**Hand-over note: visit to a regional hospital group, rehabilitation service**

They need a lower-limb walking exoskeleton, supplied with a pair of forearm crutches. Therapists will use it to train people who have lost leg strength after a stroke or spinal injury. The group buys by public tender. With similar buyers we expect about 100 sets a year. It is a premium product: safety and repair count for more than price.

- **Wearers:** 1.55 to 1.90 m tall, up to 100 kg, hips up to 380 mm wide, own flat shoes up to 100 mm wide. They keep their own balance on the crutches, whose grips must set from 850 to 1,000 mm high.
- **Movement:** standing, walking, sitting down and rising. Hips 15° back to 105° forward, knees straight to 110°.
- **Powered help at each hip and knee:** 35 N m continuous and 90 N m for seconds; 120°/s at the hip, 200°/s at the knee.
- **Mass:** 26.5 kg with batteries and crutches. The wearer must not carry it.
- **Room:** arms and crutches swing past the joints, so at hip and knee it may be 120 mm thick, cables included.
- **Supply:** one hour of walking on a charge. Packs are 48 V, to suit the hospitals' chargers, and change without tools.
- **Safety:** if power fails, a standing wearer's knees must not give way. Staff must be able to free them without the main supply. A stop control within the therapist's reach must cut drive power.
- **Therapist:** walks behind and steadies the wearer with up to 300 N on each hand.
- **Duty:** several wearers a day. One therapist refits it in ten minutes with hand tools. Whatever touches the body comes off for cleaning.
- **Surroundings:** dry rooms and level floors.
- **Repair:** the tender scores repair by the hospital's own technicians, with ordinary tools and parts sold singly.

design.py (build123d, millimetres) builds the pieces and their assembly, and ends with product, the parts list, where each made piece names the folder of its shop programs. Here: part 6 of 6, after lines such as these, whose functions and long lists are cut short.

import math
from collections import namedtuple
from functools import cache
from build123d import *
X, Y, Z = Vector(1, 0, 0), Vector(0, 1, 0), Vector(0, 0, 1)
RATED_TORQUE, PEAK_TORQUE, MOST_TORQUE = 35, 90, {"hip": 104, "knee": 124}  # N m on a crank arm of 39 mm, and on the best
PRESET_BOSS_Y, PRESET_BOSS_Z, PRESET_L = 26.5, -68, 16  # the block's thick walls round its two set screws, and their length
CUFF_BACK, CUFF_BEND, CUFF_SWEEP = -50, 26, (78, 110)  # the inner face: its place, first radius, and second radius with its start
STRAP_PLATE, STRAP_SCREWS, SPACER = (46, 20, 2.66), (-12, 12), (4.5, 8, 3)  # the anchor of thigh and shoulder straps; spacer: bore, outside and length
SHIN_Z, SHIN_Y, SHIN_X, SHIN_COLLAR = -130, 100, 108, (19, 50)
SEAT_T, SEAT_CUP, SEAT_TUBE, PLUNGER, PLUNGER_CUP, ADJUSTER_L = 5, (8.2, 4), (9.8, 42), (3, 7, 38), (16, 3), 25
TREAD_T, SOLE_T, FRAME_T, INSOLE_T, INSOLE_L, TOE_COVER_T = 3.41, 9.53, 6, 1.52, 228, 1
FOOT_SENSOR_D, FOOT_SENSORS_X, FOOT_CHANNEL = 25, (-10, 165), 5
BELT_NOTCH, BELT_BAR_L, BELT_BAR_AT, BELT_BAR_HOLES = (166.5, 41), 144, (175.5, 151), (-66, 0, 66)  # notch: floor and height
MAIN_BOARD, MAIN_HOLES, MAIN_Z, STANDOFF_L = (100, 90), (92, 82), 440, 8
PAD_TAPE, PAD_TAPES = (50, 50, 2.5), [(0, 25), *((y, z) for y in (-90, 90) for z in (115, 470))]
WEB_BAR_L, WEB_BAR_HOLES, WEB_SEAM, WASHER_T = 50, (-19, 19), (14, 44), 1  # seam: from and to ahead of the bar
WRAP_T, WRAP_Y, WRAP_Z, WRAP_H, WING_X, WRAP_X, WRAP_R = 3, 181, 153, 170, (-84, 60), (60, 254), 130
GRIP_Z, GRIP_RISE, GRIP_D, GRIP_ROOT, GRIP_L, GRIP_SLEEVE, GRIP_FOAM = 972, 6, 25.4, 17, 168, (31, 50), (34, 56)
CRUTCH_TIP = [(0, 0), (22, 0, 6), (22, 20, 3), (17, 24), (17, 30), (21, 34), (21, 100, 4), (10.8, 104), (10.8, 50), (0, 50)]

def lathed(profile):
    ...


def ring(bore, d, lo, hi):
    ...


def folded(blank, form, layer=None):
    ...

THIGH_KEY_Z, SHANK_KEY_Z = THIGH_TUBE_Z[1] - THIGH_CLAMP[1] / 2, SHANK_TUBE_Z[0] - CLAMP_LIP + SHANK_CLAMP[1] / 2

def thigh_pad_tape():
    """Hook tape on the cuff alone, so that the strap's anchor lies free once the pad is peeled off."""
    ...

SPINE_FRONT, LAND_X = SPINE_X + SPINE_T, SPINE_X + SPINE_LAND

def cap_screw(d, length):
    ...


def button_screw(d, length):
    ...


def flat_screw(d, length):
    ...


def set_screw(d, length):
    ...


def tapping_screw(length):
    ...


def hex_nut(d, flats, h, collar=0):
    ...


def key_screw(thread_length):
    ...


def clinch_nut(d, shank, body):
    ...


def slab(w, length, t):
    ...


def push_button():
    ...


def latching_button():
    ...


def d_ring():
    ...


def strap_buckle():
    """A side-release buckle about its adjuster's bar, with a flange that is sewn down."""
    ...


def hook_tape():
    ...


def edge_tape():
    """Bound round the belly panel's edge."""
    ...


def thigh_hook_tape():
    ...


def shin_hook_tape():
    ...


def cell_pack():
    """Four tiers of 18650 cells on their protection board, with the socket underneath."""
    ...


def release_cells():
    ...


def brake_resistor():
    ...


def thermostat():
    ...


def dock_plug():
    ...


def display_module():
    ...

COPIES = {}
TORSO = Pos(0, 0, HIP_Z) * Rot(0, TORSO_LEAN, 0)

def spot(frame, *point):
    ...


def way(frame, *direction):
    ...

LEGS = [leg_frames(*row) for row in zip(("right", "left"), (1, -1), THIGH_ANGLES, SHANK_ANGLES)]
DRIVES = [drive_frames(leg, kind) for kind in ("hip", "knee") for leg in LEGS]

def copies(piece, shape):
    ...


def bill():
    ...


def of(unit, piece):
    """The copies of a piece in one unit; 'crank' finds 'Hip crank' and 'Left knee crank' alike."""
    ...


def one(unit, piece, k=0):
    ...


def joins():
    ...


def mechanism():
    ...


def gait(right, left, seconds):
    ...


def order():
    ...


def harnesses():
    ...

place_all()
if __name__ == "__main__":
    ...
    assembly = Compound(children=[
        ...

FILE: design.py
        *copies("Wrap ring", d_ring()),  # Wrap ring
        *copies("Strap buckle", strap_buckle()),  # Strap buckle
        *copies("Hook tape", hook_tape()),  # Hook tape
        *copies("Edge tape", edge_tape()),  # Edge tape
        *copies("Thigh hook tape", thigh_hook_tape()),  # Thigh hook tape
        *copies("Thigh pad tape", folded(*thigh_pad_tape())),  # Thigh pad tape
        *copies("Shin hook tape", shin_hook_tape()),  # Shin hook tape
        *copies("Pad tape", slab(*PAD_TAPE)),  # Pad tape
        *copies("Brake resistor", brake_resistor()),  # Brake resistor
        *copies("Thermostat", thermostat()),  # Thermostat
        *copies("Release cells", release_cells()),  # Release cells
        *copies("Cell pack", cell_pack()),  # Cell pack
        *copies("Dock plug", dock_plug()),  # Dock plug
        *copies("Stop button", latching_button()),  # Stop button
        *copies("Power switch", latching_button()),  # Power switch
        *copies("Release button", push_button()),  # Release button
        *copies("Display module", display_module()),  # Display module
        *copies("Crutch tip", lathed(CRUTCH_TIP)),  # Crutch tip
        *copies("Grip sleeve", lathed(ring(GRIP_D - 1, GRIP_FOAM[0], 0, GRIP_L - GRIP_FOAM[1]))),  # Grip sleeve
        *copies("Rail screw", cap_screw(4, 10)),  # Rail screw
        *copies("Yoke screw", cap_screw(3, 8)),  # Yoke screw
        *copies("Motor screw", cap_screw(3, 8)),  # Motor screw
        *copies("Mount screw", cap_screw(4, 16)),  # Mount screw
        *copies("Servo screw", cap_screw(3, 8)),  # Servo screw
        *copies("Pivot cap screw", cap_screw(2.5, 8)),  # Pivot cap screw
        *copies("Clip screw", cap_screw(3, 20)),  # Clip screw
        *copies("Clamp screw", cap_screw(5, 16)),  # Clamp screw
        *copies("Foot board screw", cap_screw(3, 8)),  # Foot board screw
        *copies("Processor screw", cap_screw(3, 6)),  # Processor screw
        *copies("Bracket screw", cap_screw(6, 16)),  # Bracket screw
        *copies("Width screw", cap_screw(8, 30)),  # Width screw
        *copies("Cap screw", button_screw(3, 8)),  # Cap screw
        *copies("Panel screw", button_screw(3, 8)),  # Panel screw
        *copies("Cuff screw", button_screw(5, 16)),  # Cuff screw
        *copies("Binding screw", flat_screw(3, 10)),  # Binding screw
        *copies("Heel screw", button_screw(3, 6)),  # Heel screw
        *copies("Dock screw", button_screw(4, 10)),  # Dock screw
        *copies("Strap screw", flat_screw(4, 12)),  # Strap screw
        *copies("Web screw", button_screw(4, 12)),  # Web screw
        *copies("Resistor screw", cap_screw(3, 10)),  # Resistor screw
        *copies("Back screw", button_screw(4, 8)),  # Back screw
        *copies("Housing screw", button_screw(4, 8)),  # Housing screw
        *copies("Lid screw", button_screw(4, 6)),  # Lid screw
        *copies("Shin screw", button_screw(5, 10)),  # Shin screw
        *copies("Crutch bolt", button_screw(5, 35)),  # Crutch bolt
        *copies("Long crutch bolt", button_screw(5, 40)),  # Long crutch bolt
        *copies("End screw", flat_screw(5, 12)),  # End screw
        *copies("Ankle cover screw", flat_screw(3, 10)),  # Ankle cover screw
        *copies("Sole screw", flat_screw(5, 16)),  # Sole screw
        *copies("Beam screw", flat_screw(6, 16)),  # Beam screw
        *copies("Handle screw", flat_screw(6, 20)),  # Handle screw
        *copies("Slide screw", flat_screw(8, 25)),  # Slide screw
        *copies("Socket screw", set_screw(5, 8)),  # Socket screw
        *copies("Preset screw", set_screw(8, PRESET_L)),  # Preset screw
        *copies("Abduction lock screw", set_screw(8, PRESET_L)),  # Abduction lock screw
        *copies("Ankle adjuster", set_screw(8, ADJUSTER_L)),  # Ankle adjuster
        *copies("Key screw", key_screw(10)),  # Key screw
        *copies("Shin key screw", key_screw(8)),  # Shin key screw
        *copies("Cap tie screw", tapping_screw(9.5)),  # Cap tie screw
        *copies("Driver lid screw", tapping_screw(9.5)),  # Driver lid screw
        *copies("Cover screw", tapping_screw(9.5)),  # Cover screw
        *copies("Battery screw", tapping_screw(9.5)),  # Battery screw
        *copies("Board screw", tapping_screw(8)),  # Board screw
        *copies("Width washer", lathed(ring(8.4, 16, 0, 1.6))),  # Width washer
        *copies("Strap washer", lathed(ring(4.3, 12, 0, WASHER_T))),  # Strap washer
        *copies("Strap spacer", lathed(ring(*SPACER[:2], 0, SPACER[2]))),  # Strap spacer
        *copies("Buckle screw", button_screw(4, 8)),  # Buckle screw
        *copies("Belt bar screw", button_screw(4, 10)),  # Belt bar screw
        *copies("Encoder screw", cap_screw(2.5, 8)),  # Encoder screw
        *copies("Coupling screw", cap_screw(2.5, 8)),  # Coupling screw
        *copies("Flange screw", flat_screw(3, 10)),  # Flange screw
        *copies("Brake screw", cap_screw(3, 25)),  # Brake screw
        *copies("Button nut", hex_nut(7, 10, 1.8)),  # Button nut
        *copies("Switch nut", hex_nut(16, 19, 4)),  # Switch nut
        *copies("Crutch nut", hex_nut(5, 8, 4.7, 1.5)),  # Crutch nut
        *copies("Shin nut", clinch_nut(5, 6.4, 8.7)),  # Shin nut
        *copies("Clinch nut", clinch_nut(4, 5.4, 7.9)),  # Clinch nut
        *copies("Board standoff", lathed(ring(3, 4.2, 0, STANDOFF_L))),  # Board standoff
    ])
    bodies = {"torso": []}
    for copy in (c for known in COPIES.values() for c in known):
        bodies.setdefault(copy.body, []).append(copy.name)
    LEADING, TRAILING, STANCE, SWING, SEATED = (14, 3.5, -7.5), (-2, 7, 12), (12, 16, 7), (32, 62, 4), (88, 88, 2)

    product = {
        "name": "Lower-limb gait exoskeleton", "yearly": 100, "pieces": bill(), "bodies": bodies, "joins": joins(), **mechanism(), "order": order(),
        "harnesses": harnesses(), "balances": True,  # it walks, but the wearer keeps the balance
        "stands": False,
        "tools": [{"on": one(f"{leg.side} shin", "Shin plate"), "at": spot(leg.tube, 0, leg.hand * SHIN_Y, SHIN_Z), "payload_kg": 6} for leg in LEGS],  # shank and foot of a 100 kg wearer
        "show": [gait(STANCE, SWING, 0.8), gait(TRAILING, LEADING, 0.8), gait(SWING, STANCE, 0.8), gait(LEADING, TRAILING, 0.8),
                 gait(SEATED, SEATED, 1.5), gait(LEADING, TRAILING, 1.5)],
        "spec": {"grams": 26500, "volts": 48, "run_hours": 1,
                 "loads": [*({"on": one(f"{leg.side} thigh", "Thigh cuff"), "newtons": 450, "way": way(leg.knee, -X),
                              "at": spot(leg.knee, CUFF_BACK, leg.hand * 115, THIGH_KEY_Z)} for leg in LEGS),
                           *({"on": c.name, "newtons": 300, "way": [0, 0, 1]} for c in of("torso", "Handle")),
                           *({"on": one(f"{leg.side} shin", "Shin plate"), "newtons": 700, "way": way(leg.tube, X)} for leg in LEGS),
                           *({"on": "Spine-1", "newtons": 590, "way": way(TORSO, X), "at": spot(TORSO, LAND_X, leg.hand * BELT_BAR_AT[0], WRAP_Z)} for leg in LEGS),
                           *({"on": one(f"{leg.side} foot", "sole plate"), "newtons": 1240, "way": [0, 0, 1],  # wearer and frame on the ball of one foot
                              "at": spot(leg.sole, FOOT_SENSORS_X[1], 0, TREAD_T)} for leg in LEGS),
                           *({"joint": d.name, "newton_metres": MOST_TORQUE[d.kind]} for d in DRIVES)]},
    }
